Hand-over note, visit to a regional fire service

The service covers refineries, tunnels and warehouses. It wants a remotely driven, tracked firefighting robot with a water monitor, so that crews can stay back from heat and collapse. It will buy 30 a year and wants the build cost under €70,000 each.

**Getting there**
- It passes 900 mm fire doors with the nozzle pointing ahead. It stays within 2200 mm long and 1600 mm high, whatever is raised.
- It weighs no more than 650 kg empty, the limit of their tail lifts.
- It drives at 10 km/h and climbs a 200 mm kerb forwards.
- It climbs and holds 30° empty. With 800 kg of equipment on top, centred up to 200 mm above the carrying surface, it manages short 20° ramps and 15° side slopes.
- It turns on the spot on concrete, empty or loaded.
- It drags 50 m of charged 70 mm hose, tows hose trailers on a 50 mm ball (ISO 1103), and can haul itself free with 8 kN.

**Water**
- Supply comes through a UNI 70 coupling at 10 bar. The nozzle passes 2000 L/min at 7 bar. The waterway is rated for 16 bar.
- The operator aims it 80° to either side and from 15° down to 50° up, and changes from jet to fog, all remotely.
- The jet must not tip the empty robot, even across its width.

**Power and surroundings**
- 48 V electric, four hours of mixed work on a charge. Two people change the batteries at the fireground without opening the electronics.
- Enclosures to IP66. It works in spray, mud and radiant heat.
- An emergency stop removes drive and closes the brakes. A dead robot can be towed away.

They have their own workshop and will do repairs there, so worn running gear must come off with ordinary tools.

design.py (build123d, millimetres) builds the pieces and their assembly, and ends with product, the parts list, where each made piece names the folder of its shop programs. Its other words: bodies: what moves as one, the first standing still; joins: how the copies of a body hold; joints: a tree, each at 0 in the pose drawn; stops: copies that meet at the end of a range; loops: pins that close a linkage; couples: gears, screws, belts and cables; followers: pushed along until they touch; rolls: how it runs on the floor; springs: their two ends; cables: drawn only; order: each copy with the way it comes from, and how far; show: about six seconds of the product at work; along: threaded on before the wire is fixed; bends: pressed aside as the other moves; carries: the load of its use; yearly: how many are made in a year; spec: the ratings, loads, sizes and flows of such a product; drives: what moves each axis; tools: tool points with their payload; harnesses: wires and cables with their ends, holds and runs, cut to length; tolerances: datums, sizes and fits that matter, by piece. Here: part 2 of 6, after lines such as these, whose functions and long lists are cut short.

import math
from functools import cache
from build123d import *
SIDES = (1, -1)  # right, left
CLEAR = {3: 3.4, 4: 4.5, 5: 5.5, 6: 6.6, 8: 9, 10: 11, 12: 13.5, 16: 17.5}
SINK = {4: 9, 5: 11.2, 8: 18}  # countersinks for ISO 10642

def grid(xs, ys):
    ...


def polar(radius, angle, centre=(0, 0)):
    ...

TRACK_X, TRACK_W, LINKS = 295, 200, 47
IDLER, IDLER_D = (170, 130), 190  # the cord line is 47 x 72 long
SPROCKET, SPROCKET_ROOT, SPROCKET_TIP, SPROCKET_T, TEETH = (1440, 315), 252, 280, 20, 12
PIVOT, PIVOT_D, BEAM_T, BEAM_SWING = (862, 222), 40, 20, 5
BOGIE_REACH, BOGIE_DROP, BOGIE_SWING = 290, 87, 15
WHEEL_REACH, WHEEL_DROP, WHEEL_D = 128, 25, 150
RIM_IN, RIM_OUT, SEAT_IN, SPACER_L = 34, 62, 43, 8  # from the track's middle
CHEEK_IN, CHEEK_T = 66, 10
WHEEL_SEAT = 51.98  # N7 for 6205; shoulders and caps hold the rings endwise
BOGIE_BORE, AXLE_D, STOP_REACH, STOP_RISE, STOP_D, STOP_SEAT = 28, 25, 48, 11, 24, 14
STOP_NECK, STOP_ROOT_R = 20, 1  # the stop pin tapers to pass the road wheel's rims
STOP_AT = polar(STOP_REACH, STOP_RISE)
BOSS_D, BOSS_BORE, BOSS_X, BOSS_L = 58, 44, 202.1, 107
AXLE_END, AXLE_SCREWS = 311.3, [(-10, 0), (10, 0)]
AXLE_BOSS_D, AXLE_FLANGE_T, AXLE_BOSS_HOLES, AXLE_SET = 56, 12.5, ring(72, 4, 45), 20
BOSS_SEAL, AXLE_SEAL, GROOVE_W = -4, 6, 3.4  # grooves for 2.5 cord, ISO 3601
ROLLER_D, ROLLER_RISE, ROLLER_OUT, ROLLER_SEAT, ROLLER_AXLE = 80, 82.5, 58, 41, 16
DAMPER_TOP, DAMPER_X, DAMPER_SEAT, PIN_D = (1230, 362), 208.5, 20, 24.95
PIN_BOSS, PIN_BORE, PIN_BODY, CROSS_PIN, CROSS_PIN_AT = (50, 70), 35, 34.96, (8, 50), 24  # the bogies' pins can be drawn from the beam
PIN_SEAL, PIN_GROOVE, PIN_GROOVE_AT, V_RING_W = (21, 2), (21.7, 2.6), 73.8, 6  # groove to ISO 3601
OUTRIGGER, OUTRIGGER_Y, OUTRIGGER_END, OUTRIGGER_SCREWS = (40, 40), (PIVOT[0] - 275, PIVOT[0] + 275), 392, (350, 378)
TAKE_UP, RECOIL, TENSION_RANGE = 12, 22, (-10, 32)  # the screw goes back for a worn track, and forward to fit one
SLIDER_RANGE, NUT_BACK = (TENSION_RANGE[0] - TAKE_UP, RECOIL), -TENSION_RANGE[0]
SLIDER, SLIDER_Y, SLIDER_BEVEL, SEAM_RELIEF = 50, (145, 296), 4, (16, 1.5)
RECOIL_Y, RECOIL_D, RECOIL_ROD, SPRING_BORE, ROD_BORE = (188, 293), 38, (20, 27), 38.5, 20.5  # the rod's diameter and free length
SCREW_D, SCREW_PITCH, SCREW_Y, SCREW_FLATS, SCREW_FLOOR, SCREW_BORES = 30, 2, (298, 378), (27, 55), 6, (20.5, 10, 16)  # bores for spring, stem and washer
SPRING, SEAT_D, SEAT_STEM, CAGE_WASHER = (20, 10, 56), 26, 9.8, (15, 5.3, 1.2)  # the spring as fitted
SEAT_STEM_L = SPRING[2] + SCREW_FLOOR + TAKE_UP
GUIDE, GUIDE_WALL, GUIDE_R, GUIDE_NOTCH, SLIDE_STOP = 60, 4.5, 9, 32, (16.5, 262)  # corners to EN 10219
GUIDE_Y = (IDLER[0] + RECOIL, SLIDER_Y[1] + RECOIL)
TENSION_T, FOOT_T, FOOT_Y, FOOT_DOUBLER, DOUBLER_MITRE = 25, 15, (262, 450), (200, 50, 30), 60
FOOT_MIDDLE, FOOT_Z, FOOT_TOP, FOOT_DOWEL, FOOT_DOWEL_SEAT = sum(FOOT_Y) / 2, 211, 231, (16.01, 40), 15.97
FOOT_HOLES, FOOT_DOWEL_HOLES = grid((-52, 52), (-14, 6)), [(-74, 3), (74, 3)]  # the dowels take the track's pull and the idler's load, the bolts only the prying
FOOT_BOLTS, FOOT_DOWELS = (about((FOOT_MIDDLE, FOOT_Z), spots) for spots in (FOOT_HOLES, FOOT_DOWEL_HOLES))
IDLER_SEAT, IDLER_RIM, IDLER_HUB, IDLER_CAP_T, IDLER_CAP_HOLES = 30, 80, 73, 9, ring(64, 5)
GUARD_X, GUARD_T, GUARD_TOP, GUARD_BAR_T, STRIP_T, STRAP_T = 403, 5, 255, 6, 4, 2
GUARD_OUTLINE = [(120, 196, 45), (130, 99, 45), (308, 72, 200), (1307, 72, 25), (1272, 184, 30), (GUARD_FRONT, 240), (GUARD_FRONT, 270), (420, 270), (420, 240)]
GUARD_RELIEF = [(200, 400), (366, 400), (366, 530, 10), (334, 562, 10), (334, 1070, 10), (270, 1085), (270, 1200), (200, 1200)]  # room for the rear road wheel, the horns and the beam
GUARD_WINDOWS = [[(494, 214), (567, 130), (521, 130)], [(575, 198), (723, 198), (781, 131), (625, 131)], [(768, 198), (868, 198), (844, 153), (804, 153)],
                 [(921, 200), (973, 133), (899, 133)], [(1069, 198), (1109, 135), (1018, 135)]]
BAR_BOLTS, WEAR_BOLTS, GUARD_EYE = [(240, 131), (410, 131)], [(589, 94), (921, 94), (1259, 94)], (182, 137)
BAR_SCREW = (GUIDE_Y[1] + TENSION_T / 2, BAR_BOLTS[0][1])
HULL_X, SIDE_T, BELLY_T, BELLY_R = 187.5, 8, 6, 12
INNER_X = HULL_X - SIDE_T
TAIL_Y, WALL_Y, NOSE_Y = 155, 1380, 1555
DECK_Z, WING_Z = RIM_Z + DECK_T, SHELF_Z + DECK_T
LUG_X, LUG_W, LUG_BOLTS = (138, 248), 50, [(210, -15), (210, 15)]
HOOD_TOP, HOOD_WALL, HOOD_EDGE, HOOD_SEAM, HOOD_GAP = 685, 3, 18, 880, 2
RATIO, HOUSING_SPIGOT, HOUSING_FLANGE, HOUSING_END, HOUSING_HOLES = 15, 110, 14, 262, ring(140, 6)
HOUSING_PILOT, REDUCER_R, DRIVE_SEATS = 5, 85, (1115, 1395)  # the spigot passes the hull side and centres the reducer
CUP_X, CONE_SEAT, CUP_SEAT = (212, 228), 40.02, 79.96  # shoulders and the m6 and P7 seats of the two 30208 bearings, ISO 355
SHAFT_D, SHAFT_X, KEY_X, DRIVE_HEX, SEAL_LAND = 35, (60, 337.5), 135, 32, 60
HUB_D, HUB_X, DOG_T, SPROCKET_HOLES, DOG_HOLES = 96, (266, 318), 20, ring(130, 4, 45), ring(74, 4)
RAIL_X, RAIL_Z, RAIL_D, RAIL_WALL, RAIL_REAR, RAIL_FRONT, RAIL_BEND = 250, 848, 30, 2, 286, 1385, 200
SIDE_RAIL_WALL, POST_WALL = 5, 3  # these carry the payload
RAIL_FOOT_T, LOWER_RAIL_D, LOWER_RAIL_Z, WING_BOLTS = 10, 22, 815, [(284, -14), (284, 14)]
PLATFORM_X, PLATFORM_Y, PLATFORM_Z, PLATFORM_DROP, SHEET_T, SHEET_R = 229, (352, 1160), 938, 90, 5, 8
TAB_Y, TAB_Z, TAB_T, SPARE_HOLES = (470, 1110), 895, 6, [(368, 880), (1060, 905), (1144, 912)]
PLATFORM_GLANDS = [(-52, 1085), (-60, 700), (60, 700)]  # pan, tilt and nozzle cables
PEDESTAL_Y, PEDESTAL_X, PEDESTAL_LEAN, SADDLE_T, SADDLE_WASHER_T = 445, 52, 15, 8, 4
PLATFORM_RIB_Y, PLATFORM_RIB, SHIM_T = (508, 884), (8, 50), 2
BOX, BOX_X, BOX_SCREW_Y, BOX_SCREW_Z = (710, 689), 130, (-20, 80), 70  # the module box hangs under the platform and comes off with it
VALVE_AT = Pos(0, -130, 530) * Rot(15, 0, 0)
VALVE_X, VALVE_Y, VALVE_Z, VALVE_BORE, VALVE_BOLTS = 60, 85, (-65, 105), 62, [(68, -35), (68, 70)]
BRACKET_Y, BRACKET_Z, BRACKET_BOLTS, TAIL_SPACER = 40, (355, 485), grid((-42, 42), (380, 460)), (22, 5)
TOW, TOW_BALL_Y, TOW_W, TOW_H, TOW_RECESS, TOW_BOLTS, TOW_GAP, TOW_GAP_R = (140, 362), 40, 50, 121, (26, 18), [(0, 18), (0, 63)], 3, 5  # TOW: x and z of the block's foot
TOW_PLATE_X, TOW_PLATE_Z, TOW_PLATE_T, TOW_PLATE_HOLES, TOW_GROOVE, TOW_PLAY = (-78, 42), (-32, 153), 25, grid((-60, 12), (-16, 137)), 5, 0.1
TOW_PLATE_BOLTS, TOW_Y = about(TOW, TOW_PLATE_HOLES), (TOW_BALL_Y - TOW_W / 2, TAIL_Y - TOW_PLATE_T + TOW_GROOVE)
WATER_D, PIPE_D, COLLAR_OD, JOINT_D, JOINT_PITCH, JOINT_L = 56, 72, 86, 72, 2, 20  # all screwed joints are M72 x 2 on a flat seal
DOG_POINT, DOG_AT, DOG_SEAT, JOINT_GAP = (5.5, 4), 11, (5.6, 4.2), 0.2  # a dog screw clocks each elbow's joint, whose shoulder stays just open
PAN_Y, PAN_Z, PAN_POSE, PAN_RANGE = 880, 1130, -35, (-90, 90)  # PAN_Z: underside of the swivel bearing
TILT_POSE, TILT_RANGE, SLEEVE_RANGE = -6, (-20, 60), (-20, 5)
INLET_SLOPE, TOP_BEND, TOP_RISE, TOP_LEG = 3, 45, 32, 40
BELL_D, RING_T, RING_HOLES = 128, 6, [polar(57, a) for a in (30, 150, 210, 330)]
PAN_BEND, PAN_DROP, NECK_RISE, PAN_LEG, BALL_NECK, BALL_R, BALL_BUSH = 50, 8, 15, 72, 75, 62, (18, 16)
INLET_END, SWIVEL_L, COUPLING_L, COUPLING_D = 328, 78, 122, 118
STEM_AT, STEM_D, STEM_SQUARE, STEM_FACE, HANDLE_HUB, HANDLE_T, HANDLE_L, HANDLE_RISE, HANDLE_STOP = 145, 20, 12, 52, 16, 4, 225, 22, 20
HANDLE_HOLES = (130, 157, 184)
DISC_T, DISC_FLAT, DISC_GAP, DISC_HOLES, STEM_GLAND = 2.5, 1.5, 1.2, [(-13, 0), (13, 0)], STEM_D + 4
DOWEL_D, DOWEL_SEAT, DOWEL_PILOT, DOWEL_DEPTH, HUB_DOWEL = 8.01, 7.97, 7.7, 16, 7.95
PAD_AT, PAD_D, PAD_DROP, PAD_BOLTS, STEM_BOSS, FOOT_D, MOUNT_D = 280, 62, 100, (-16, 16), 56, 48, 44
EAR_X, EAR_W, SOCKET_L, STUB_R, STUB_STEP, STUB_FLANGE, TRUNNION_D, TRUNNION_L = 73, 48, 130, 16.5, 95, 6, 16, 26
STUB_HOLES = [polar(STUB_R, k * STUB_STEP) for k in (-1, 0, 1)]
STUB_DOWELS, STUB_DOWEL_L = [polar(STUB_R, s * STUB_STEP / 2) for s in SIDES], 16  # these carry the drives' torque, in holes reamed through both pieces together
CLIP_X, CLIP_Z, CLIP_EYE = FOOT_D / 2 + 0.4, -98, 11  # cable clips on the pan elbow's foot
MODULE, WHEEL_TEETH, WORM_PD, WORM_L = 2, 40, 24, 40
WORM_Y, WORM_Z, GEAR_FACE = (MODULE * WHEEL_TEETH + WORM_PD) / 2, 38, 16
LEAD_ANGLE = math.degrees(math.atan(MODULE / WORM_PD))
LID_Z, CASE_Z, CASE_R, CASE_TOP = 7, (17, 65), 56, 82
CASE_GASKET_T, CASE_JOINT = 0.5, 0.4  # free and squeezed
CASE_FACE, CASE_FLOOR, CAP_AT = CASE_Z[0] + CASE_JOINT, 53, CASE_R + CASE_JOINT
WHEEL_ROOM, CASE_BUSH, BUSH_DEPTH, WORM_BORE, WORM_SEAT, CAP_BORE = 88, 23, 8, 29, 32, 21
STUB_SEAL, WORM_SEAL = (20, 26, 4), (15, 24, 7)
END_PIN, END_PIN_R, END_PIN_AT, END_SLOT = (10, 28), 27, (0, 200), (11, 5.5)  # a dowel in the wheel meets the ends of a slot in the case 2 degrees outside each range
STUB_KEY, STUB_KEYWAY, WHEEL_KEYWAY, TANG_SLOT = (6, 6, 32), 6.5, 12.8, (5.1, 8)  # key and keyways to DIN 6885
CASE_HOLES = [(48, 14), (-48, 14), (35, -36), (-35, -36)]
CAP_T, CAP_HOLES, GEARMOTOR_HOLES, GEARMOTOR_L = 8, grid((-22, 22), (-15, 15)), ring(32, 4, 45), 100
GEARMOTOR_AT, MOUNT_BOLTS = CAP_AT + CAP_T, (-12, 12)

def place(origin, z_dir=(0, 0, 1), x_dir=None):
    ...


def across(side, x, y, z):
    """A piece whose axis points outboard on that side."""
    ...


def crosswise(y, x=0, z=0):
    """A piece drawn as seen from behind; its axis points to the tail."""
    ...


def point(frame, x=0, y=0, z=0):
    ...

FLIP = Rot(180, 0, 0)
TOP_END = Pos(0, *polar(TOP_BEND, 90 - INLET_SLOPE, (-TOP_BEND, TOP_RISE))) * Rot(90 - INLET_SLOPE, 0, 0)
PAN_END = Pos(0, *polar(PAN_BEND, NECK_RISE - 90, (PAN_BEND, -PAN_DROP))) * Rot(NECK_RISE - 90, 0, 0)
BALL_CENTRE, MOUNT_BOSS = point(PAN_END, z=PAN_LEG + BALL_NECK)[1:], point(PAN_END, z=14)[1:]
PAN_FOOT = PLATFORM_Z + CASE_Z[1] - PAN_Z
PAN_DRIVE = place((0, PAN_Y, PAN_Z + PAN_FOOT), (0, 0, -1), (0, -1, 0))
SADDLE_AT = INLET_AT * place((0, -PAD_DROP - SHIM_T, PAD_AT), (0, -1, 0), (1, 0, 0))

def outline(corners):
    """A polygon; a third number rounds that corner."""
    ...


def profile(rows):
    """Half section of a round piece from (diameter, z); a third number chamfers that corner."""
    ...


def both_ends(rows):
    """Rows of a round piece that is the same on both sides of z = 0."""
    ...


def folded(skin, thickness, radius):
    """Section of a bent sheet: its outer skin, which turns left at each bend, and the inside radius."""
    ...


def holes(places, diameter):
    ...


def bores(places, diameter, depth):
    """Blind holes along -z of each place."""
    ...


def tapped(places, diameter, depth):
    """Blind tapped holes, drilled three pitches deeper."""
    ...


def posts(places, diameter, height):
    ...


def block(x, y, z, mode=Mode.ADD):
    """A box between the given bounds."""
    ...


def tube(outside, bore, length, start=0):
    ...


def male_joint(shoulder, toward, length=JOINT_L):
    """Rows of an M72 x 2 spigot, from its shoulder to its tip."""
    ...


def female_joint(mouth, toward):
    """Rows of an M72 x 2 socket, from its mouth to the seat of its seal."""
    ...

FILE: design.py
def make_sprocket_hub():
    """Runs free on the shaft when the four drive screws are out, so that a dead robot can be towed."""
    seat = TRACK_X - SPROCKET_T / 2
    with BuildPart() as hub:
        revolve(profile([(44, HUB_X[0], 1), (156, HUB_X[0], 3), (156, seat, 1), (HUB_D - 0.1, seat), (HUB_D - 0.1, HUB_X[1], 1), (44, HUB_X[1], 1)]), Axis.Z)
        bores([(*p, seat) for p in SPROCKET_HOLES], 12, seat - HUB_X[0])
        tapped([(*p, HUB_X[1]) for p in DOG_HOLES], 10, 18)
    return hub.part


NUT_X, COLLAR_X, HEX_X, DOG_HOLE = CUP_X[0] - 19.75, CUP_X[1] + 19.75, HUB_X[1] + 2.2, 10.2
DOG_ROWS = [(55, 0), (HUB_D, 0, 1), (HUB_D, DOG_T, 2), (DRIVE_HEX, DOG_T), (DRIVE_HEX, HEX_X - HUB_X[1]), (55, HEX_X - HUB_X[1])]
SHAFT_ROWS = [(0, SHAFT_X[0]), (SHAFT_D - 0.04, SHAFT_X[0], 1), (SHAFT_D - 0.04, NUT_X - 11), (40, NUT_X - 11, 1.2), (40, NUT_X - 1), (37.6, NUT_X - 1), (37.6, NUT_X + 2), (40, NUT_X + 2),
              (CONE_SEAT, NUT_X + 3), (CONE_SEAT, COLLAR_X), (SEAL_LAND, COLLAR_X, 1), (SEAL_LAND, HUB_X[0] - 2.1, 1), (39.95, HUB_X[0] - 2.1), (39.95, HEX_X, 0.5), (36, HEX_X), (36, SHAFT_X[1], 1), (0, SHAFT_X[1])]


def make_drive_dog():
    with BuildPart() as dog:
        revolve(profile(DOG_ROWS), Axis.Z)
        with BuildSketch():
            RegularPolygon(DRIVE_HEX / 2, 6, major_radius=False)
        extrude(amount=DOG_T, mode=Mode.SUBTRACT)
        holes(DOG_HOLES, DOG_HOLE)
    return dog.part


def make_drive_shaft():
    with BuildPart() as shaft:
        revolve(profile(SHAFT_ROWS), Axis.Z)
        with BuildSketch(Plane.XY.offset(HEX_X)):
            Circle(25)
            RegularPolygon(DRIVE_HEX / 2 - 0.04, 6, major_radius=False, mode=Mode.SUBTRACT)
        extrude(amount=DOG_T, mode=Mode.SUBTRACT)
        with BuildSketch(Plane.YZ.offset(SHAFT_D / 2 - 5)), Locations((0, KEY_X)):  # key 10 x 8 x 70, DIN 6885
            SlotOverall(70, 10, rotation=90)
        extrude(amount=6, mode=Mode.SUBTRACT)
        tapped([(0, 0, SHAFT_X[1])], 8, 20)
    return shaft.part


def make_bearing_housing():
    back, groove, face, spigot = INNER_X - HOUSING_PILOT, INNER_X + 2.5, HULL_X + HOUSING_FLANGE, HOUSING_SPIGOT - 0.06
    with BuildPart() as housing:
        revolve(profile([(CUP_SEAT, back, 1), (spigot, back, 1), (spigot, groove), (106, groove), (106, groove + GROOVE_W), (spigot, groove + GROOVE_W),
                         (spigot, HULL_X), (168, HULL_X, 0.5), (168, face, 1), (102, face), (102, HOUSING_END, 2), (CUP_SEAT, HOUSING_END, 1),
                         (CUP_SEAT, CUP_X[1]), (71, CUP_X[1]), (71, CUP_X[0]), (CUP_SEAT, CUP_X[0])]), Axis.Z)
        bores([(*p, face) for p in HOUSING_HOLES], CLEAR[10], HOUSING_FLANGE)
    return housing.part


def make_cross_axle():
    with BuildPart() as axle:
        revolve(profile(both_ends([(0, AXLE_END), (PIVOT_D - 0.05, AXLE_END, 1)])), Axis.Z)
        tapped([end * Pos(*p, AXLE_END) for end in (Pos(), FLIP) for p in AXLE_SCREWS], 8, 18)
    return axle.part


def make_axle_boss():
    spigot = AXLE_BOSS_D - 0.06
    groove = lambda rim, floor, z: [(rim, z - GROOVE_W / 2), (floor, z - GROOVE_W / 2), (floor, z + GROOVE_W / 2), (rim, z + GROOVE_W / 2)]
    with BuildPart() as boss:
        revolve(profile([(PIVOT_D, -32, 1), (spigot, -32, 1), *groove(spigot, AXLE_BOSS_D - 4, BOSS_SEAL), (spigot, 0), (84, 0, 0.5), (84, AXLE_FLANGE_T, 0.5),
                         (PIVOT_D, AXLE_FLANGE_T, 1), *groove(PIVOT_D, PIVOT_D + 4, AXLE_SEAL)[::-1]]), Axis.Z)
        holes(AXLE_BOSS_HOLES, CLEAR[6])
        bores([place((AXLE_BOSS_D / 2, 0, -AXLE_SET), (1, 0, 0))], 10, 12)
    return boss.part


def make_beam():
    half = [(165, 36, 60), (250, -52, 15), (305, -52, 10), (316, -38, 10), (367, -38, 20), (367, -123, 12), (268, -123, 30), (186, -38, 50)]
    with BuildPart() as beam:
        extrude(outline([(0, 44, 400), *half, (0, -44, 400), *((-x, y, r) for x, y, r in reversed(half))]), BEAM_T)
        holes([(0, 0)], BOSS_D + 0.3)
        holes([(e * BOGIE_REACH, -BOGIE_DROP) for e in (-1, 1)], PIN_BOSS[0] + 0.3)
        holes([(x, 0) for x in (-145, -80, 80, 145)], 34)
        with BuildSketch():  # slots that end the bogies' swing
            for e in (-1, 1):
                arc = [polar(e * STOP_REACH, e * STOP_RISE + a * (BOGIE_SWING - 1.1), (e * BOGIE_REACH, -BOGIE_DROP)) for a in (-1, 0, 1)]
                SlotArc(Edge.make_three_point_arc(*arc), STOP_D + 2)
        extrude(amount=BEAM_T, dir=(0, 0, 1), mode=Mode.SUBTRACT)
    return beam.part


def beam_boss_rows(bore):
    lead = 1 + (BOSS_BORE - bore) / 2
    return [(bore, 0, lead), (BOSS_D, 0, 0.5), (BOSS_D, BOSS_L, 0.5), (bore, BOSS_L, lead)]


def make_beam_boss():
    with BuildPart() as boss:  # bored H7 for its two bushes once it is welded into the beam
        revolve(profile(beam_boss_rows(BOSS_BORE)), Axis.Z)
    return boss.part


CROSS_HOLE = place((0, PIN_BOSS[0] / 2, CROSS_PIN_AT), (0, 1, 0), (1, 0, 0))


def boss_rows(bore):
    return both_ends([(bore, PIN_BOSS[1] / 2, 1 + (PIN_BORE - bore) / 2), (PIN_BOSS[0], PIN_BOSS[1] / 2, 0.5)])


def make_bogie_boss():
    with BuildPart() as boss:
        revolve(profile(boss_rows(PIN_BORE)), Axis.Z)
        bores([CROSS_HOLE], *CROSS_PIN)
    return boss.part


def pin_rows(journal):
    end, shoulder = CHEEK_IN + CHEEK_T + 0.5, CHEEK_IN - 1.7
    outer, inner = (PIN_GROOVE_AT + s * PIN_GROOVE[1] / 2 for s in SIDES)
    middle = both_ends([(PIN_D, -outer), (PIN_GROOVE[0], -outer), (PIN_GROOVE[0], -inner), (PIN_D, -inner), (PIN_D, -shoulder - 0.5), (PIN_D + 1, -shoulder), (PIN_BODY, -shoulder, 0.3)])
    return [(0, -end - journal), (PIN_D, -end - journal, 0.5), *middle, (PIN_D, end, 0.5), (0, end)]


def bogie_pin(journal):
    """Stainless, hardened and ground. Each bush is packed with grease, between a V-ring and an O-ring."""
    with BuildPart() as pin:
        revolve(profile(pin_rows(journal)), Axis.Z)
        bores([CROSS_HOLE], *CROSS_PIN)
        if journal:
            tapped([Pos(0, 0, pin_rows(journal)[0][1]) * FLIP], 8, 16)
    return pin.part


def make_bogie_pin():
    return bogie_pin(0)


def make_damper_pin():
    return bogie_pin(DAMPER_SEAT)  # the front bogie's pin runs on as the journal of the damper's lower eye


def make_bogie_plate():
    with BuildPart() as plate:
        extrude(outline([(0, 35, 100), (-166, 0, 26), (-154, -62, 26), (0, -32, 100), (154, -62, 26), (166, 0, 26)]), CHEEK_T)
        holes([(0, 0)], BOGIE_BORE)
        holes([(e * WHEEL_REACH, -WHEEL_DROP) for e in (-1, 1)], AXLE_D)
        holes([STOP_AT], STOP_SEAT)
    return plate.part


def make_stop_pin():
    """Quenched and tempered; thickest where the beam bears on it."""
    end, shoulder, spigot = CHEEK_IN + CHEEK_T, CHEEK_IN - 0.7 * STOP_ROOT_R, STOP_SEAT - 0.1
    with BuildPart() as pin:
        revolve(profile(both_ends([(0, end), (spigot, end, 0.8), (spigot, shoulder), (STOP_NECK, shoulder), (STOP_NECK, RIM_IN - 1), (STOP_D, BEAM_T / 2 + 2)])), Axis.Z)
        fillet([e for e in pin.edges().filter_by(GeomType.CIRCLE).filter_by_position(Axis.Z, -CHEEK_IN, CHEEK_IN) if e.radius < STOP_SEAT / 2], STOP_ROOT_R)
    return pin.part


def make_road_wheel():
    with BuildPart() as wheel:  # twin rims that straddle the guide horns; seats for two 6205
        revolve(profile(both_ends([(46, SEAT_IN), (WHEEL_SEAT, SEAT_IN), (WHEEL_SEAT, RIM_OUT - 3, 0.8), (120, RIM_OUT - 3), (126, RIM_OUT), (WHEEL_D, RIM_OUT, 2), (WHEEL_D, RIM_IN), (66, RIM_IN)])), Axis.Z)
    return wheel.part


def make_wheel_axle():
    end = CHEEK_IN + CHEEK_T - 0.5
    with BuildPart() as axle:
        revolve(profile(both_ends([(0, end), (24.92, end, 1), (24.92, SEAT_IN + 15.5), (25, SEAT_IN + 15), (25, SEAT_IN), (31, SEAT_IN, 0.3)])), Axis.Z)
        tapped([at * Pos(0, 0, end) for at in (Pos(), FLIP)], 8, 16)
    return axle.part


def make_axle_spacer():
    with BuildPart() as spacer:
        revolve(profile([(25.1, 0, 0.3), (32, 0, 0.3), (32, SPACER_L, 0.3), (25.1, SPACER_L, 0.3)]), Axis.Z)
    return spacer.part


def end_cap(diameter):
    with BuildPart() as cap:  # countersunk for ISO 10642 M8
        revolve(profile([(9, 0), (diameter, 0, 0.3), (diameter, 7, 1.5), (18, 7), (9, 2.5)]), Axis.Z)
    return cap.part


def make_axle_cap():
    return end_cap(33)


def make_shaft_cap():
    return end_cap(50)


def make_roller_link():
    with BuildPart() as link:  # also keeps the beam on the cross axle
        extrude(outline([(-26, -24, 12), (26, -24, 12), (26, 24, 20), (11, ROLLER_RISE + 12, 12), (-11, ROLLER_RISE + 12, 12), (-26, 24, 20)]), CHEEK_T)
        holes(AXLE_SCREWS, CLEAR[8])
        holes([(0, ROLLER_RISE)], ROLLER_AXLE + 0.2)
    return link.part


def make_roller_axle():
    end = ROLLER_SEAT + 9.5
    with BuildPart() as axle:
        revolve(profile(both_ends([(0, end), (12, end, 0.5), (12, ROLLER_SEAT), (ROLLER_AXLE, ROLLER_SEAT, 0.3)])), Axis.Z)
        tapped([at * Pos(0, 0, end) for at in (Pos(), FLIP)], 6, 11)
    return axle.part


def make_top_roller():
    with BuildPart() as roller:  # one on each smooth lane beside the horns; N7 seat for a 6201
        revolve(profile([(27, RIM_IN), (ROLLER_D, RIM_IN, 3), (ROLLER_D, ROLLER_OUT, 2), (31.98, ROLLER_OUT, 0.8), (31.98, ROLLER_SEAT), (27, ROLLER_SEAT)]), Axis.Z)
    return roller.part


def make_idler_wheel():
    with BuildPart() as wheel:  # one on each side of the guide horns
        revolve(profile([(WHEEL_SEAT, RIM_IN, 0.8), (IDLER_D, RIM_IN, 3), (IDLER_D, IDLER_RIM, 2), (162, IDLER_RIM), (148, IDLER_HUB), (WHEEL_SEAT, IDLER_HUB, 0.8),
                         (WHEEL_SEAT, RIM_IN + 15 + SPACER_L), (46, RIM_IN + 15 + SPACER_L), (46, RIM_IN + 15), (WHEEL_SEAT, RIM_IN + 15)]), Axis.Z)
        tapped([(*p, IDLER_HUB) for p in IDLER_CAP_HOLES], 4, 9)
    return wheel.part


def make_idler_cap():
    with BuildPart() as cap:
        revolve(profile([(48, 0), (78, 0, 0.3), (78, IDLER_CAP_T, 1), (0, IDLER_CAP_T), (0, IDLER_CAP_T - 2), (48, IDLER_CAP_T - 2)]), Axis.Z)
        with Locations(*[(*p, IDLER_CAP_T) for p in IDLER_CAP_HOLES]):
            CounterSinkHole(CLEAR[4] / 2, SINK[4] / 2, counter_sink_angle=90)
    return cap.part


def make_idler_axle():
    end = IDLER_HUB - 1.5
    with BuildPart() as axle:  # pressed through the slider
        revolve(profile(both_ends([(0, end), (25, end, 1), (25, RIM_IN), (IDLER_SEAT + 0.06, RIM_IN, 0.5)])), Axis.Z)
        tapped([at * Pos(0, 0, end) for at in (Pos(), FLIP)], 8, 16)
    return axle.part


def make_tension_slider():
    half, mouth = SLIDER / 2, place((0, SLIDER_Y[1], 0), (0, 1, 0))
    with BuildPart() as slider:  # bevels and relief clear the guide's corners and its seam
        block((-half, half), SLIDER_Y, (-half, half))
        chamfer(slider.edges().filter_by(Axis.Y), SLIDER_BEVEL)
        block((-SEAM_RELIEF[0] / 2, SEAM_RELIEF[0] / 2), SLIDER_Y, (-half, SEAM_RELIEF[1] - half), Mode.SUBTRACT)
        bores([place((half, IDLER[0], 0), (1, 0, 0))], IDLER_SEAT, SLIDER)
        bores([mouth], SPRING_BORE, SLIDER_Y[1] - RECOIL_Y[0] - RECOIL_ROD[1] + RECOIL)  # its floor stops the gas spring 3 short of its stroke
        bores([mouth], ROD_BORE, SLIDER_Y[1] - RECOIL_Y[0])
        tapped([(*SLIDE_STOP, half)], 6, 7.5)
        bores([crosswise(SLIDER_Y[0])], 10, 14)
    return slider.part


def make_tension_guide():
    with BuildPart() as guide:  # the tube lies with its seam down
        with BuildSketch(Plane.XZ.offset(-GUIDE_Y[1])):
            RectangleRounded(GUIDE, GUIDE, GUIDE_R)
            RectangleRounded(GUIDE - 2 * GUIDE_WALL, GUIDE - 2 * GUIDE_WALL, GUIDE_R - GUIDE_WALL, mode=Mode.SUBTRACT)
        extrude(amount=GUIDE_Y[1] - GUIDE_Y[0])
        with BuildSketch(), Locations((SLIDE_STOP[0], SLIDE_STOP[1] + sum(SLIDER_RANGE) / 2 + 1)):  # the head of the slider's screw meets its rear end
            SlotOverall(SLIDER_RANGE[1] - SLIDER_RANGE[0] + 12, 11, rotation=90)
        extrude(amount=GUIDE, mode=Mode.SUBTRACT)
        bores([place((GUIDE / 2, GUIDE_Y[0], 0), (1, 0, 0))], GUIDE_NOTCH, GUIDE)  # room for the idler's axle
    return guide.part


def make_tension_plate():
    x0, x1 = HULL_X + FOOT_T, GUARD_X - GUARD_BAR_T
    with BuildPart() as plate:  # the guide drains under its lower edge
        extrude(outline([(x0, 155), (255, 107, 15), (x1, 107), (x1, 145), (330, 180, 20), (235, FOOT_TOP, 15), (x0, FOOT_TOP)]), TENSION_T)
        holes([(TRACK_X, IDLER[1])], SCREW_D)
        tapped([place((x1, BAR_SCREW[1], TENSION_T / 2), (1, 0, 0))], 8, 18)
    return plate.part


def make_tension_foot():
    with BuildPart() as foot:
        extrude(outline([(FOOT_Y[0], 198, 8), (GUIDE_Y[1] - 12, 150, 8), (GUIDE_Y[1] + TENSION_T + 12, 150, 8), (FOOT_Y[1], 186, 8), (FOOT_Y[1], FOOT_TOP, 8), (FOOT_Y[0], FOOT_TOP, 13)]), FOOT_T)
        holes(FOOT_BOLTS, CLEAR[10])
        holes(FOOT_DOWELS, FOOT_DOWEL_SEAT)
    return foot.part


def make_foot_doubler():
    long, high, thick = FOOT_DOUBLER
    lean, seat = high / 2 * math.tan(math.radians(DOUBLER_MITRE)), FOOT_DOWEL[1] - FOOT_T - SIDE_T + 1
    with BuildPart() as doubler:  # welded all round, it closes the holes and passes the tensioner's moment to the belly, whose slope it follows
        extrude(outline([(-long / 2 - lean, high / 2), (lean - long / 2, -high / 2), (long / 2 - lean, -high / 2), (long / 2 + lean, high / 2)]), -thick)
        tapped(FOOT_HOLES, 10, 20)
        bores(FOOT_DOWEL_HOLES, FOOT_DOWEL_SEAT, seat)
    return doubler.part


SCREW_L = SCREW_Y[1] - SCREW_Y[0]


def make_tension_screw():
    """Its four flats and its nut stand between the plate and the road wheel, where open spanners reach them from the side with guard and guard bar off."""
    flats, length = SCREW_FLATS
    with BuildPart() as screw:  # packed with grease
        revolve(profile([(0, 0), (SCREW_D, 0, 1.5), (SCREW_D, SCREW_L, 1.5), (0, SCREW_L)]), Axis.Z)
        bores([FLIP], SCREW_BORES[0], SPRING[2])
        holes([(0, 0)], SCREW_BORES[1])
        bores([(0, 0, SCREW_L)], SCREW_BORES[2], SCREW_L - SPRING[2] - SCREW_FLOOR)
        with BuildSketch(Plane.XY.offset(SCREW_L)):
            Circle(SCREW_D)
            Rectangle(flats, flats, mode=Mode.SUBTRACT)
        extrude(amount=-length, mode=Mode.SUBTRACT)
    return screw.part


def make_spring_seat():
    head = RECOIL_Y[1] - SCREW_Y[0]
    with BuildPart() as seat:  # its stem guides the spring, and a washer on its end cages it in the screw
        revolve(profile([(0, head), (SEAT_D, head, 1), (SEAT_D, 0, 0.3), (SEAT_STEM, 0), (SEAT_STEM, SEAT_STEM_L, 0.5), (0, SEAT_STEM_L)]), Axis.Z)
        tapped([(0, 0, SEAT_STEM_L)], 5, 17)
    return seat.part


def strip(bolts, width, thickness, hole):
    with BuildPart() as part:
        with BuildSketch(), Locations(((bolts[0][0] + bolts[-1][0]) / 2, bolts[0][1])):
            SlotCenterToCenter(bolts[-1][0] - bolts[0][0], width)
        extrude(amount=thickness)
        holes(bolts, hole)
    return part.part


def make_guard_bar():
    with BuildPart() as bar:  # it comes off with the guard, to free the outer idler wheel and the track
        add(strip(BAR_BOLTS, 36, GUARD_BAR_T, 6))
        with Locations((*BAR_SCREW, GUARD_BAR_T)):
            CounterSinkHole(CLEAR[8] / 2, SINK[8] / 2, counter_sink_angle=90)
    return bar.part


def make_wear_strip():
    return strip(WEAR_BOLTS, 32, STRIP_T, 6)  # stiffens the guard's lower edge


def make_guard_strap():
    return strip(BAR_BOLTS, 54, STRAP_T, CLEAR[6])

def track_guard(side):
    outer = GUARD_X + GUARD_T
    with BuildPart() as guard:
        extrude(Plane.XZ * folded([(outer, 30), (outer, GUARD_TOP), (240, GUARD_TOP)], GUARD_T, SHEET_R), -1400)
        extrude(Plane.YZ * outline(GUARD_OUTLINE), outer + 1, mode=Mode.INTERSECT)
        extrude(outline(GUARD_RELIEF), 300, mode=Mode.SUBTRACT)
        extrude([Plane.YZ * outline([(*p, 4) for p in window]) for window in GUARD_WINDOWS], outer + 1, mode=Mode.SUBTRACT)
        bores([across(1, outer, *p) for p in BAR_BOLTS + WEAR_BOLTS], 8, GUARD_T)
        bores([across(1, outer, *GUARD_EYE)], 22, GUARD_T)
        bores([(*p, GUARD_TOP) for p in grid(OUTRIGGER_SCREWS, OUTRIGGER_Y)], 7, GUARD_T)
        if side < 0:
            mirror(about=Plane.YZ, mode=Mode.REPLACE)
    return guard.part


def make_right_guard():
    return track_guard(1)


def make_left_guard():
    return track_guard(-1)


# Rail frame, platform and tail bracket

RAIL_RUN, RAIL_LEG = RAIL_FRONT - RAIL_BEND - RAIL_REAR - RAIL_D / 2, RAIL_Z - RAIL_BEND - WING_Z - RAIL_FOOT_T
POST_L, POST_R = RAIL_Z + RAIL_D / 2 - HOOD_TOP - RAIL_FOOT_T, 4


def make_side_rail():
    with BuildPart() as rail:
        with BuildLine(Plane.YZ):
            FilletPolyline((0, 0), (RAIL_RUN + RAIL_BEND, 0), (RAIL_RUN + RAIL_BEND, -RAIL_BEND - RAIL_LEG), radius=RAIL_BEND)
        with BuildSketch(Plane.XZ):
            Circle(RAIL_D / 2)
            Circle(RAIL_D / 2 - SIDE_RAIL_WALL, mode=Mode.SUBTRACT)
        sweep()
    return rail.part


def make_rear_rail():
    return tube(RAIL_D, RAIL_D - 2 * RAIL_WALL, 2 * RAIL_X - RAIL_D)


def make_lower_rail():
    return tube(LOWER_RAIL_D, LOWER_RAIL_D - 2 * RAIL_WALL, 2 * RAIL_X - RAIL_D)


def make_rail_post():
    with BuildPart() as post:
        with BuildSketch():
            RectangleRounded(RAIL_D, RAIL_D, POST_R)
            RectangleRounded(RAIL_D - 2 * POST_WALL, RAIL_D - 2 * POST_WALL, POST_R - POST_WALL, mode=Mode.SUBTRACT)
        extrude(amount=POST_L)
    return post.part


def rail_foot(x0, x1, bolts):
    with BuildPart() as foot:
        extrude(outline([(x0, -10, 4), (x0 + 16, -27, 6), (x1, -27, 6), (x1, 27, 6), (x0 + 16, 27, 6), (x0, 10, 4)]), RAIL_FOOT_T)
        holes([*bolts, (RAIL_X, 0)], CLEAR[8])  # the last one drains the tube
    return foot.part


def make_rear_foot():
    return rail_foot(188, 270, LUG_BOLTS)


def make_front_foot():
    return rail_foot(232, 298, WING_BOLTS)


def make_platform_tab():
    with BuildPart() as tab:
        extrude(outline([(-45, RAIL_Z - 12 - TAB_Z, 4), (45, RAIL_Z - 12 - TAB_Z, 4), (25, 18, 10), (-25, 18, 10)]), TAB_T)
        holes([(0, 0)], CLEAR[10])
    return tab.part


def make_platform():
    hem = PLATFORM_Z - PLATFORM_DROP
    with BuildPart() as platform:
        extrude(Plane.XZ.offset(-PLATFORM_Y[1]) * folded([(PLATFORM_X, hem), (PLATFORM_X, PLATFORM_Z), (-PLATFORM_X, PLATFORM_Z), (-PLATFORM_X, hem)], SHEET_T, SHEET_R), PLATFORM_Y[1] - PLATFORM_Y[0])
        with BuildSketch(Plane.YZ):
            with Locations((765, 872)):
                SlotOverall(440, 16)
            with Locations(*[(y, TAB_Z) for y in TAB_Y]):
                Circle(CLEAR[10] / 2)
            with Locations(*SPARE_HOLES):
                Circle(CLEAR[8] / 2)
        extrude(amount=PLATFORM_X, both=True, mode=Mode.SUBTRACT)
        with BuildSketch(Plane.XY.offset(PLATFORM_Z)), Locations((180, 745), (-180, 745)):  # hand holds
            SlotOverall(200, 28, rotation=90)
        extrude(amount=-SHEET_T, mode=Mode.SUBTRACT)
        bores([point(PAN_DRIVE, *p, CASE_Z[1]) for p in CASE_HOLES], CLEAR[5], SHEET_T)
        bores([(*p, PLATFORM_Z) for p in PLATFORM_GLANDS], 12, SHEET_T)
        bores([(0, 545, PLATFORM_Z)], 64, SHEET_T)  # lets a driver reach the monitor's bolts
    return platform.part


PEDESTAL_DEPTH = SHEET_T + SHEET_R + 1  # web and bends
PEDESTAL_AT = Pos(0, PEDESTAL_Y + PEDESTAL_DEPTH, PLATFORM_Z) * Rot(-PEDESTAL_LEAN, 0, 0)


def make_pedestal():
    """A channel that leans forward; its flanges are cut to the platform and to the saddle."""
    rear, front = (Vector(point(PEDESTAL_AT.inverse() * SADDLE_AT, 0, y, SADDLE_T)[1:]) for y in (60, -36))
    under = lambda y: rear.Y + (y - rear.X) * (front.Y - rear.Y) / (front.X - rear.X)
    top = under(-PEDESTAL_DEPTH)
    with BuildPart() as pedestal:
        extrude(folded([(-PEDESTAL_X, 120), (-PEDESTAL_X, -PEDESTAL_DEPTH), (PEDESTAL_X, -PEDESTAL_DEPTH), (PEDESTAL_X, 120)], SHEET_T, SHEET_R), 260)
        extrude(Plane.YZ * outline([(-20, 0), (0, 0), polar(72, PEDESTAL_LEAN), (front.X, front.Y), (3, under(3)), (0, top), (-20, top)]), 60, both=True, mode=Mode.INTERSECT)
        bores([crosswise(-PEDESTAL_DEPTH, 0, 50)], 20, SHEET_T)
    return pedestal.part


def make_saddle():
    with BuildPart() as saddle:
        with BuildSketch(), Locations((0, 12)):
            RectangleRounded(2 * PEDESTAL_X + 12, 108, 8)
        extrude(amount=SADDLE_T)
        holes([(0, y) for y in PAD_BOLTS], 16)  # 3 of play all round takes up the welds' distortion
    return saddle.part


def make_saddle_shim():
    with BuildPart() as shim:  # cast in the gap once the pan case is screwed down, so that the saddle takes the monitor as the pan axis sets it
        posts([(0, 0)], PAD_D, SHIM_T)
        holes([(0, y) for y in PAD_BOLTS], CLEAR[10])
    return shim.part


def make_platform_rib():
    half, (thick, high) = PLATFORM_X - SHEET_T, PLATFORM_RIB
    with BuildPart() as rib:
        extrude(outline([(-half, -high), (half, -high), (half, -12), (half - 12, 0), (12 - half, 0), (-half, -12)]), thick)
    return rib.part


def make_box_hanger():
    (y0, y1), low, top = (BOX[0] + y for y in BOX_SCREW_Y), BOX[1] + BOX_SCREW_Z, PLATFORM_Z - SHEET_T
    with BuildPart() as hanger:
        extrude(outline([(y0 - 15, low - 15, 8), (y1 + 15, low - 15, 8), (y1 + 15, top), (y0 - 15, top)]), SHEET_T)
        holes([(y0, low), (y1, low)], CLEAR[6])
    return hanger.part


def make_valve_bracket():
    outer, web = VALVE_X + SHEET_T, BRACKET_Y - SHEET_T - SHEET_R - 2
    on_valve = lambda y, z: tuple(point(VALVE_AT, 0, y, z)[1:])
    with BuildPart() as bracket:
        extrude(folded([(outer, -130), (outer, BRACKET_Y), (-outer, BRACKET_Y), (-outer, -130)], SHEET_T, SHEET_R), 700)
        extrude(Plane.YZ * outline([(50, BRACKET_Z[0]), (-25, BRACKET_Z[0], 6), (-32, 468, 10), (*on_valve(50, -60), 6), on_valve(50, VALVE_Z[1]), on_valve(105, VALVE_Z[1]),
                                    (web, BRACKET_Z[1]), (50, BRACKET_Z[1])]), 80, both=True, mode=Mode.INTERSECT)
        bores([crosswise(BRACKET_Y - SHEET_T, *p) for p in BRACKET_BOLTS], CLEAR[10], SHEET_T)
        bores([across(1, outer, *on_valve(*p)) for p in VALVE_BOLTS], CLEAR[10], 2 * outer)
    return bracket.part


def make_valve_plate():
    with BuildPart() as plate:
        with BuildSketch(), Locations((0, 8)):
            RectangleRounded(150, 204, 6)
        extrude(amount=SHEET_T)
        holes([(0, 0)], 104)
    return plate.part


def make_bracket_spacer():
    return tube(TAIL_SPACER[0], TAIL_SPACER[0] - 2 * TAIL_SPACER[1], TAIL_Y - BRACKET_Y)


def make_tow_plate():
    face = TAIL_Y - TOW_PLATE_T
    with BuildPart() as plate:  # its groove keeps the block from turning under a side pull
        block(TOW_PLATE_X, (face, TAIL_Y), TOW_PLATE_Z)
        block(TOW_PLATE_X, (face, TOW_Y[1]), (-TOW_PLAY, TOW_H + TOW_PLAY), Mode.SUBTRACT)
        bores([crosswise(face, *p) for p in TOW_PLATE_HOLES], CLEAR[12], TOW_PLATE_T)
        bores([crosswise(face, *p) for p in TOW_BOLTS], 16, TOW_PLATE_T)
    return plate.part


def make_tow_block():
    bolts = [crosswise(TOW_Y[0], *p) for p in TOW_BOLTS]
    with BuildPart() as tow:  # solid from the ball through the hood to its plate
        block((-TOW_W / 2, TOW_W / 2), TOW_Y, (0, TOW_H))
        bores(bolts, CLEAR[16], TOW_Y[1] - TOW_Y[0])
        bores(bolts, *TOW_RECESS)
        tapped([(0, TOW_BALL_Y, TOW_H)], 20, 32)
    return tow.part


# Monitor: three castings, a ball joint and a fog nozzle

BULB = [(COLLAR_OD, 188), (112, 204), (148, 228), (160, 260), (150, 292), (126, 314), (96, INLET_END - 4)]


def inlet_skin():
    """The inlet body as cast, between its machined ends."""
    with BuildPart() as skin:
        with BuildSketch(Plane.XZ):
            with BuildLine():
                curve = Spline(*[(d / 2, z) for d, z in BULB])
                Polyline(curve @ 1, (0, BULB[-1][1]), (0, TOP_LEG), (COLLAR_OD / 2, TOP_LEG), curve @ 0)
            make_face()
        revolve(axis=Axis.Z)
    return skin.part.rotate(Axis.Z, 90)


def inlet_room():
    """The cored chamber that calms the flow ahead of the shut-off disc."""
    with BuildPart() as room:
        with BuildSketch(Plane.XZ):
            with BuildLine():
                curve = Spline((32, 190), (46, 208), (64, 232), (70, 260), (58, 288), (WATER_D / 2, 300))
                Polyline(curve @ 1, (0, 300), (0, 180), (WATER_D / 2 - 3, 180), curve @ 0)
            make_face()
        revolve(axis=Axis.Z)
    return room.part.rotate(Axis.Z, 90)


def inlet_bosses():
    """The two bosses of the valve stem and the pad for the pedestal."""
    with BuildPart() as bosses:
        add(place((0, 0, STEM_AT), (1, 0, 0)) * Solid.revolve(profile(both_ends([(0, STEM_FACE), (STEM_BOSS, STEM_FACE), (STEM_BOSS + 4, 20)])), 360, Axis.Z))
        posts([place((0, -40, PAD_AT), (0, -1, 0))], PAD_D, PAD_DROP - 40)
    return bosses.part


def make_inlet_body():
    with BuildPart() as body:
        add([inlet_skin(), inlet_bosses()])
        revolve(profile([(0, TOP_LEG), *male_joint(TOP_LEG, -1), (0, TOP_LEG - JOINT_L)]), Axis.Z)
        posts([(0, 0, BULB[-1][1])], BULB[-1][0], INLET_END - BULB[-1][1])
        add(inlet_room(), mode=Mode.SUBTRACT)
        revolve(profile([(0, INLET_END + 1), (80, INLET_END + 1), (80, INLET_END), *female_joint(INLET_END, -1), (WATER_D, INLET_END - JOINT_L - 2), (WATER_D, 0), (0, 0)]), Axis.Z, mode=Mode.SUBTRACT)
        bores([place((STEM_FACE, 0, STEM_AT), (1, 0, 0))], STEM_D, 2 * STEM_FACE)
        dowels = [place((s * STEM_FACE, 0, STEM_AT + HANDLE_STOP), (s, 0, 0)) for s in SIDES]
        bores(dowels, DOWEL_SEAT, DOWEL_DEPTH)
        bores(dowels, DOWEL_PILOT, DOWEL_DEPTH + 2)
        bores([place((s * STEM_FACE, 0, STEM_AT), (s, 0, 0)) for s in SIDES], STEM_GLAND, GROOVE_W)  # the hubs close these over the stem seals
        tapped([place((0, -PAD_DROP, PAD_AT + z), (0, -1, 0)) for z in PAD_BOLTS], 10, 20)
        bores([dog_place(TOP_LEG)], *DOG_SEAT)
    return body.part


def elbow_pipe(diameter, end, start_z, bend, leg):
    """A round body along an elbow: from the pan axis at start_z round the bend to the frame end, and on along its leg."""
    centre = math.copysign(bend, end.position.Y)
    first, last = Vector(0, -centre, 0), end.position - Vector(0, centre, start_z)
    with BuildPart() as pipe:
        with BuildSketch(Plane.XY.offset(start_z)):
            Circle(diameter / 2)
        revolve(axis=Axis((0, centre, start_z), first.cross(last)), revolution_arc=first.get_angle(last))
        posts([end], diameter, leg)
    return pipe.part


def collar_rows(leg):
    return [(PIPE_D - 2, leg - 38), (COLLAR_OD, leg - 28), (COLLAR_OD, leg)]


def elbow_collar(leg):
    return profile([(0, leg - 38), *collar_rows(leg), (0, leg)])


def clocked_joint(leg):
    return [(JOINT_D, leg - JOINT_GAP, 0.5), *female_joint(leg, -1)[1:]]


def elbow_socket(leg):
    return profile([(0, leg + 1), (COLLAR_OD + 2, leg + 1), (COLLAR_OD + 2, leg - JOINT_GAP), *clocked_joint(leg), (0, leg - JOINT_L - 2)])


def dog_place(shoulder, diameter=JOINT_D):
    return place((diameter / 2, 0, shoulder - DOG_AT), (1, 0, 0))


BELL = [(BELL_D, 0), (BELL_D, 18), (96, 31), (64, 41)]
BELL_BORE = [(100, 0, 0.5), (100, 10), (95, 10), (95, 19.3), (70, 19.3, 1.2), (70, 29)]


def make_top_elbow():
    with BuildPart() as elbow:
        add(elbow_pipe(PIPE_D, TOP_END, TOP_RISE, TOP_BEND, 12))
        add(TOP_END * Solid.revolve(elbow_collar(TOP_LEG), 360, Axis.Z))
        revolve(profile([(0, 0), *BELL, (0, BELL[-1][1])]), Axis.Z)
        add(elbow_pipe(WATER_D, TOP_END, TOP_RISE, TOP_BEND, TOP_LEG), mode=Mode.SUBTRACT)
        add(TOP_END * Solid.revolve(elbow_socket(TOP_LEG), 360, Axis.Z), mode=Mode.SUBTRACT)
        revolve(profile([(0, -1), (110, -1), (110, 0), *BELL_BORE, (WATER_D, BELL_BORE[-1][1]), (WATER_D, TOP_RISE), (0, TOP_RISE)]), Axis.Z, mode=Mode.SUBTRACT)
        tapped([Pos(*p) * FLIP for p in RING_HOLES], 6, 10)
        bores([TOP_END * dog_place(TOP_LEG, COLLAR_OD + 2)], 8, 10)
    return elbow.part


def make_swivel_ring():
    with BuildPart() as retainer:  # holds the swivel bearing against the water's thrust
        revolve(profile([(94, 0, 0.5), (BELL_D, 0, 1), (BELL_D, RING_T, 0.3), (94, RING_T, 0.3)]), Axis.Z)
        holes(RING_HOLES, CLEAR[6])
    return retainer.part


SPIGOT = [(86, 0), (80, 0), (80, 10), (76.5, 10), (76.5, 12.6), (80, 12.6), (80, 18.6, 0.5), (69.9, 18.6), (69.9, 21.5), (65, 21.5), (65, 25.5), (69.9, 25.5), (69.9, 28.5, 1)]
SPIGOT_ROOT, MOUNT_X = [(PIPE_D, -PAN_DROP), (SPIGOT[0][0], -5)], EAR_X + LID_Z


def pan_bosses():
    """The foot that the pan drive turns, and the boss that carries the tilt drive."""
    with BuildPart() as bosses:
        add(Rot(0, 0, 90) * Solid.revolve(profile([(0, PAN_FOOT), (FOOT_D, PAN_FOOT), (FOOT_D + 2, -30), (0, -30)]), 360, Axis.Z))
        add(place((0, *MOUNT_BOSS), (-1, 0, 0), (0, 0, 1)) * Solid.revolve(profile([(0, 0), (MOUNT_D + 4, 0), (MOUNT_D, MOUNT_X), (0, MOUNT_X)]), 360, Axis.Z))
    return bosses.part


def make_pan_elbow():
    foot = place((0, 0, PAN_FOOT), (0, 0, -1), (0, -1, 0))
    with BuildPart() as elbow:
        add([elbow_pipe(PIPE_D, PAN_END, -PAN_DROP, PAN_BEND, PAN_LEG - 28), pan_bosses()])
        add(PAN_END * Solid.revolve(elbow_collar(PAN_LEG), 360, Axis.Z))
        revolve(profile([(0, -PAN_DROP), *SPIGOT_ROOT, *SPIGOT, (0, SPIGOT[-1][1])]), Axis.Z)
        add(elbow_pipe(WATER_D, PAN_END, -PAN_DROP, PAN_BEND, PAN_LEG), mode=Mode.SUBTRACT)
        add(PAN_END * Solid.revolve(elbow_socket(PAN_LEG), 360, Axis.Z), mode=Mode.SUBTRACT)
        bores([(0, 0, 30)], WATER_D, 30 + PAN_DROP)
        bores([foot], TRUNNION_D, TRUNNION_L + 1)
        tapped([foot * Pos(*p) for p in STUB_HOLES], 5, 12)
        bores([foot * Pos(*p) for p in STUB_DOWELS], DOWEL_SEAT, STUB_DOWEL_L - STUB_FLANGE + 3)
        tapped([across(s, CLIP_X, 0, CLIP_Z) for s in SIDES], 5, 10)
        tapped([place((-MOUNT_X, MOUNT_BOSS[0] + y, MOUNT_BOSS[1]), (-1, 0, 0)) for y in MOUNT_BOLTS], 8, 18)
        bores([PAN_END * dog_place(PAN_LEG, COLLAR_OD + 2)], 8, 10)
    return elbow.part


def make_swivel_ball():
    with BuildPart() as ball:
        Sphere(BALL_R, rotation=(0, 0, 90))
        revolve(profile([(0, 0), (78, 0), (78, -BALL_NECK), *male_joint(-BALL_NECK, -1), (0, -BALL_NECK - JOINT_L)]), Axis.Z)
        holes([(0, 0)], 52)
        bores([place((s * BALL_R, 0, 0), (s, 0, 0)) for s in SIDES], *BALL_BUSH)
        bores([dog_place(-BALL_NECK)], *DOG_SEAT)
    return ball.part


SOCKET_ROWS = [(124.4, -EAR_W / 2), (150, -EAR_W / 2), (150, 62), (142, 92), (124, 118), (100, SOCKET_L), *female_joint(SOCKET_L, -1), (WATER_D, SOCKET_L - JOINT_L - 2), (WATER_D, 100),
               (120, 55), (120, 17.8), (126.4, 17.8), (126.4, 13), (121.6, 13), (124.4, 6.5)]  # the lip behind the seal follows the ball to 0.18


def make_tilt_socket():
    with BuildPart() as socket:
        revolve(profile(SOCKET_ROWS), Axis.Z)
        for s in SIDES:
            block((-80, 80), sorted((s * EAR_W / 2, s * 80)), (-EAR_W, 0), Mode.SUBTRACT)  # leaves the two ears
            block(sorted((s * EAR_X, s * 80)), (-30, 30), (-EAR_W, EAR_W / 2 + 1), Mode.SUBTRACT)
        ears = [place((s * EAR_X, 0, 0), (s, 0, 0), (0, 0, -1)) for s in SIDES]
        bores(ears, TRUNNION_D, 14)
        bores([ear * Pos(*p) for ear in ears for p in STUB_HOLES], 5, 15)
        bores([ears[1] * Pos(*p) for p in STUB_DOWELS], DOWEL_SEAT, 15)
    return socket.part


def trunnion_flange(rows):
    with BuildPart() as stub:
        revolve(profile([(0, -TRUNNION_L), (TRUNNION_D - 0.04, -TRUNNION_L, 1), (TRUNNION_D - 0.04, 0), (46, 0, 0.3), (46, STUB_FLANGE, 0.3), *rows]), Axis.Z)
        with Locations(*[(*p, STUB_FLANGE) for p in STUB_HOLES]):
            CounterSinkHole(CLEAR[5] / 2, SINK[5] / 2, counter_sink_angle=90)
    return stub.part


def make_trunnion():
    with BuildPart() as trunnion:
        add(trunnion_flange([(0, STUB_FLANGE)]))
        tapped([(0, 0, STUB_FLANGE)], 5, 10)
    return trunnion.part


def make_drive_stub():
    with BuildPart() as stub:
        add(trunnion_flange([(19.96, STUB_FLANGE), (19.96, CASE_FLOOR + BUSH_DEPTH - 1, 1), (0, CASE_FLOOR + BUSH_DEPTH - 1)]))
        with BuildSketch(Plane.YZ.offset(STUB_KEYWAY)), Locations((0, WORM_Z - 3)):
            SlotOverall(STUB_KEY[2], STUB_KEY[0], rotation=90)
        extrude(amount=5, mode=Mode.SUBTRACT)
        holes(STUB_DOWELS, DOWEL_SEAT)
    return stub.part


GEAR_BACKLASH, WHEEL_OD = 0.15, 85
WHEEL_HUB = [(20, -19.4, 0.5), (34, -19.4, 0.5), (34, 13.4, 0.5), (20, 13.4, 0.5)]


def gear_outline():
    """Involute teeth, 20 degrees, with a tooth on +x."""
    pitch = MODULE * WHEEL_TEETH / 2
    involute = lambda r: math.tan(a := math.acos(min(1, pitch * math.cos(math.radians(20)) / r))) - a
    half = lambda r: math.degrees((math.pi * MODULE / 2 - GEAR_BACKLASH) / (2 * pitch) + involute(pitch) - involute(r))
    radii, step = (pitch - 1.25 * MODULE, pitch, WHEEL_OD / 2), 360 / WHEEL_TEETH
    with BuildSketch() as gear:
        with BuildLine():
            for k in range(WHEEL_TEETH):
                up, down = ([polar(r, k * step + s * half(r)) for r in radii] for s in (-1, 1))
                ThreePointArc(*up)
                Line(up[2], down[2])
                ThreePointArc(*down)
                Line(down[0], polar(radii[0], (k + 1) * step - half(radii[0])))
        make_face()
    return gear.face()


def make_worm_wheel():
    twist = math.degrees(GEAR_FACE * math.tan(math.radians(LEAD_ANGLE)) / (MODULE * WHEEL_TEETH / 2))
    with BuildPart() as wheel:
        add(Solid.extrude_linear_with_rotation(Pos(0, 0, -GEAR_FACE / 2) * Rot(0, 0, -twist / 2) * gear_outline(), (0, 0, -GEAR_FACE / 2), (0, 0, GEAR_FACE), twist))
        holes([(0, 0)], 30)
        Torus(WORM_Y, WORM_PD / 2 - MODULE, rotation=(0, 0, 180 / WHEEL_TEETH), mode=Mode.SUBTRACT)
        holes([polar(END_PIN_R, a) for a in END_PIN_AT], END_PIN[0] - 0.02)
        revolve(profile(WHEEL_HUB), Axis.Z)
        block((0, WHEEL_KEYWAY), (-STUB_KEY[0] / 2, STUB_KEY[0] / 2), (-20, 20), Mode.SUBTRACT)
    return wheel.part


WORM_ROOT, WORM_JOURNAL, WORM_GAP, JOURNAL_D = WORM_PD - 2.5 * MODULE, CAP_AT - 9, 1.4, 15.01  # k6 seats for 7002
WORM_ROWS = [(0, -CASE_R - 28), (8, -CASE_R - 28, 1), (8, -CASE_R - 15), (6.2, -CASE_R - 15), (6.2, -CASE_R - 12), (JOURNAL_D, -CASE_R - 12, 0.5), (JOURNAL_D, -WORM_JOURNAL), (18.6, -WORM_JOURNAL), (18.6, -WORM_L / 2),
             (WORM_PD + 2 * MODULE, -WORM_L / 2, 2), (WORM_PD + 2 * MODULE, WORM_L / 2, 2), (18.6, WORM_L / 2), (18.6, WORM_JOURNAL), (JOURNAL_D, WORM_JOURNAL), (JOURNAL_D, CASE_R + 5, 0.5), (0, CASE_R + 5)]


def make_worm():
    lead = math.pi * MODULE
    gap = Plane.XZ * outline([(WORM_ROOT / 2 + r, s * (WORM_GAP / 2 + r * math.tan(math.radians(20)))) for r, s in ((0, -1), (4.6, -1), (4.6, 1), (0, 1))])
    turn = Solid.sweep(gap, Edge.make_helix(lead, lead, WORM_PD / 2), is_frenet=True)
    with BuildPart() as worm:  # one start, right hand, self-locking
        revolve(profile(WORM_ROWS), Axis.Z)
        for k in range(-4, 4):
            add(Pos(0, 0, k * lead) * turn, mode=Mode.SUBTRACT)
        block((-10, 10), (-TANG_SLOT[0] / 2, TANG_SLOT[0] / 2), (WORM_ROWS[-1][1] - TANG_SLOT[1], CASE_R + 6), Mode.SUBTRACT)  # takes the motor's tang
    return worm.part


def case_outline():
    with BuildSketch() as sketch:
        with BuildLine():
            ThreePointArc((-CASE_R, 0), (0, -CASE_R), (CASE_R, 0))
            Polyline((CASE_R, 0), (CASE_R, CASE_TOP), (-CASE_R, CASE_TOP), (-CASE_R, 0))
        make_face()
    return sketch.face()


def make_gear_case():
    ends = [place((s * CASE_R, WORM_Y, WORM_Z), (s, 0, 0), (0, 1, 0)) for s in SIDES]
    with BuildPart() as case:
        extrude(Plane.XY.offset(CASE_FACE) * case_outline(), CASE_Z[1] - CASE_FACE)
        bores([(0, 0, CASE_FLOOR)], WHEEL_ROOM, CASE_FLOOR - CASE_FACE)
        bores([Pos(0, 0, CASE_FLOOR) * FLIP], CASE_BUSH, BUSH_DEPTH)
        with BuildSketch(Plane.XY.offset(CASE_FLOOR)):
            for at, (low, high) in zip(END_PIN_AT, (PAN_RANGE, TILT_RANGE)):
                SlotArc(Edge.make_three_point_arc(*[polar(END_PIN_R, at - a) for a in (high + 1, (low + high) / 2, low - 1)]), END_SLOT[0])
        extrude(amount=END_SLOT[1], dir=(0, 0, 1), mode=Mode.SUBTRACT)
        bores([(*p, CASE_Z[1]) for p in CASE_HOLES], CLEAR[5], CASE_Z[1] - CASE_Z[0])
        bores(ends[:1], WORM_BORE, 2 * CASE_R)
        bores(ends, WORM_SEAT, CASE_R - WORM_JOURNAL)  # seats for two 7002, face to face
        tapped([end * Pos(*p) for end in ends for p in CAP_HOLES], 4, 10)
    return case.part


def make_pan_lid():
    with BuildPart() as lid:
        extrude(case_outline(), CASE_Z[0] - LID_Z)
        holes([(0, 0)], CASE_BUSH)
        bores([FLIP], *STUB_SEAL[1:])
        holes(CASE_HOLES, 5)
    return lid.part


MOUNT_HOLES = [(BALL_CENTRE[0] - MOUNT_BOSS[0] - y, MOUNT_BOSS[1] - BALL_CENTRE[1]) for y in MOUNT_BOLTS]


def make_tilt_lid():
    x, y = MOUNT_HOLES[0]
    with BuildPart() as lid:  # its arm passes the drive's torque to the pan elbow
        extrude(case_outline(), CASE_Z[0] - LID_Z)
        extrude(outline([(0, -CASE_R), (x + 14, -CASE_R, 12), (x + 14, y + 18, 12), (0, 40)]), CASE_Z[0] - LID_Z)
        holes([(0, 0)], CASE_BUSH)
        bores([FLIP], *STUB_SEAL[1:])
        holes(CASE_HOLES, 5)
        holes(MOUNT_HOLES, CLEAR[8])
    return lid.part


def case_cap(bore, thickness=CAP_T):
    with BuildPart() as cap:
        with BuildSketch():
            RectangleRounded(58, 42, 4)
        extrude(amount=thickness)
        holes([(0, 0)], bore)
        holes(CAP_HOLES, CLEAR[4])
    return cap.part


def make_worm_cap():
    return case_cap(WORM_SEAL[1])


def make_cap_gasket():
    return case_cap(WORM_SEAT, CASE_GASKET_T)


def make_lid_gasket():
    with BuildPart() as gasket:
        extrude(case_outline(), CASE_GASKET_T)
        holes([(0, 0)], WHEEL_ROOM)
        holes(CASE_HOLES, CLEAR[5])
    return gasket.part


def make_motor_cap():
    with BuildPart() as cap:
        add(case_cap(CAP_BORE))
        with Locations(*[Pos(*p) * FLIP for p in GEARMOTOR_HOLES]):
            CounterSinkHole(CLEAR[4] / 2, SINK[4] / 2, counter_sink_angle=90)
    return cap.part


# The bail's arms slide on the stem's squares; disc springs press them on the hubs, which holds any setting with 5 N m
ARM_AT = STEM_FACE + HANDLE_HUB
STEM_SHOULDER, STEM_END = ARM_AT - 1, ARM_AT + HANDLE_T - 0.6
STEM_ROWS = both_ends([(0, STEM_END), (STEM_D - 0.06, STEM_END, 1)])


def make_valve_stem():
    with BuildPart() as stem:
        revolve(profile(STEM_ROWS), Axis.Z)
        block((-STEM_D, DISC_FLAT), (-STEM_D, STEM_D), (-WATER_D / 2 - 0.5, WATER_D / 2 + 0.5), Mode.SUBTRACT)  # the water presses the discs onto this flat
        with BuildSketch(Plane.XY.offset(STEM_SHOULDER), Plane.XY.offset(-STEM_END)):
            Circle(STEM_D)
            Rectangle(STEM_SQUARE, STEM_SQUARE, mode=Mode.SUBTRACT)
        extrude(amount=STEM_END - STEM_SHOULDER, mode=Mode.SUBTRACT)
        tapped([at * Pos(0, 0, STEM_END) for at in (Pos(), FLIP)], 6, 16)
        bores([place((0, 0, z), (-1, 0, 0)) for z, _ in DISC_HOLES], 5, STEM_D)
    return stem.part


def make_valve_disc():
    with BuildPart() as disc:
        posts([(0, 0)], WATER_D - 1, DISC_T)
        holes(DISC_HOLES, CLEAR[5])
    return disc.part


def make_disc_seal():
    with BuildPart() as seal:  # lies between the two discs and grips their screws; its tabs close the stem's bores
        with BuildSketch():
            Circle(WATER_D / 2 + 0.3)
            Rectangle(WATER_D + 1.4, STEM_D)
        extrude(amount=1.5)
        holes(DISC_HOLES, 5)
    return seal.part


GRIP = polar(HANDLE_L, HANDLE_RISE)


def make_handle_arm():
    with BuildPart() as arm:
        with BuildSketch():
            Circle(31)
            SlotCenterPoint(polar(HANDLE_L / 2, HANDLE_RISE), GRIP, 26)
            Rectangle(STEM_SQUARE + 0.2, STEM_SQUARE + 0.2, mode=Mode.SUBTRACT)
            SlotArc(Edge.make_three_point_arc(*[polar(HANDLE_STOP, a) for a in (90.8, 135, 179.2)]), 8.6, mode=Mode.SUBTRACT)  # a quarter turn on the stop dowel
        extrude(amount=HANDLE_T)
        holes([GRIP], CLEAR[6])
        holes([polar(r, HANDLE_RISE) for r in HANDLE_HOLES], 8)
    return arm.part


def make_handle_hub():
    with BuildPart() as hub:
        revolve(profile([(STEM_D + 0.1, 0, 0.5), (68, 0, 1), (68, HANDLE_HUB, 4), (STEM_D + 0.1, HANDLE_HUB, 0.5)]), Axis.Z)
        holes([(-HANDLE_STOP, 0)], HUB_DOWEL)
    return hub.part


def make_handle_grip():
    with BuildPart() as grip:
        revolve(profile(both_ends([(0, ARM_AT), (28, ARM_AT, 1)])), Axis.Z)
        tapped([at * Pos(0, 0, ARM_AT) for at in (Pos(), FLIP)], 6, 13)
    return grip.part
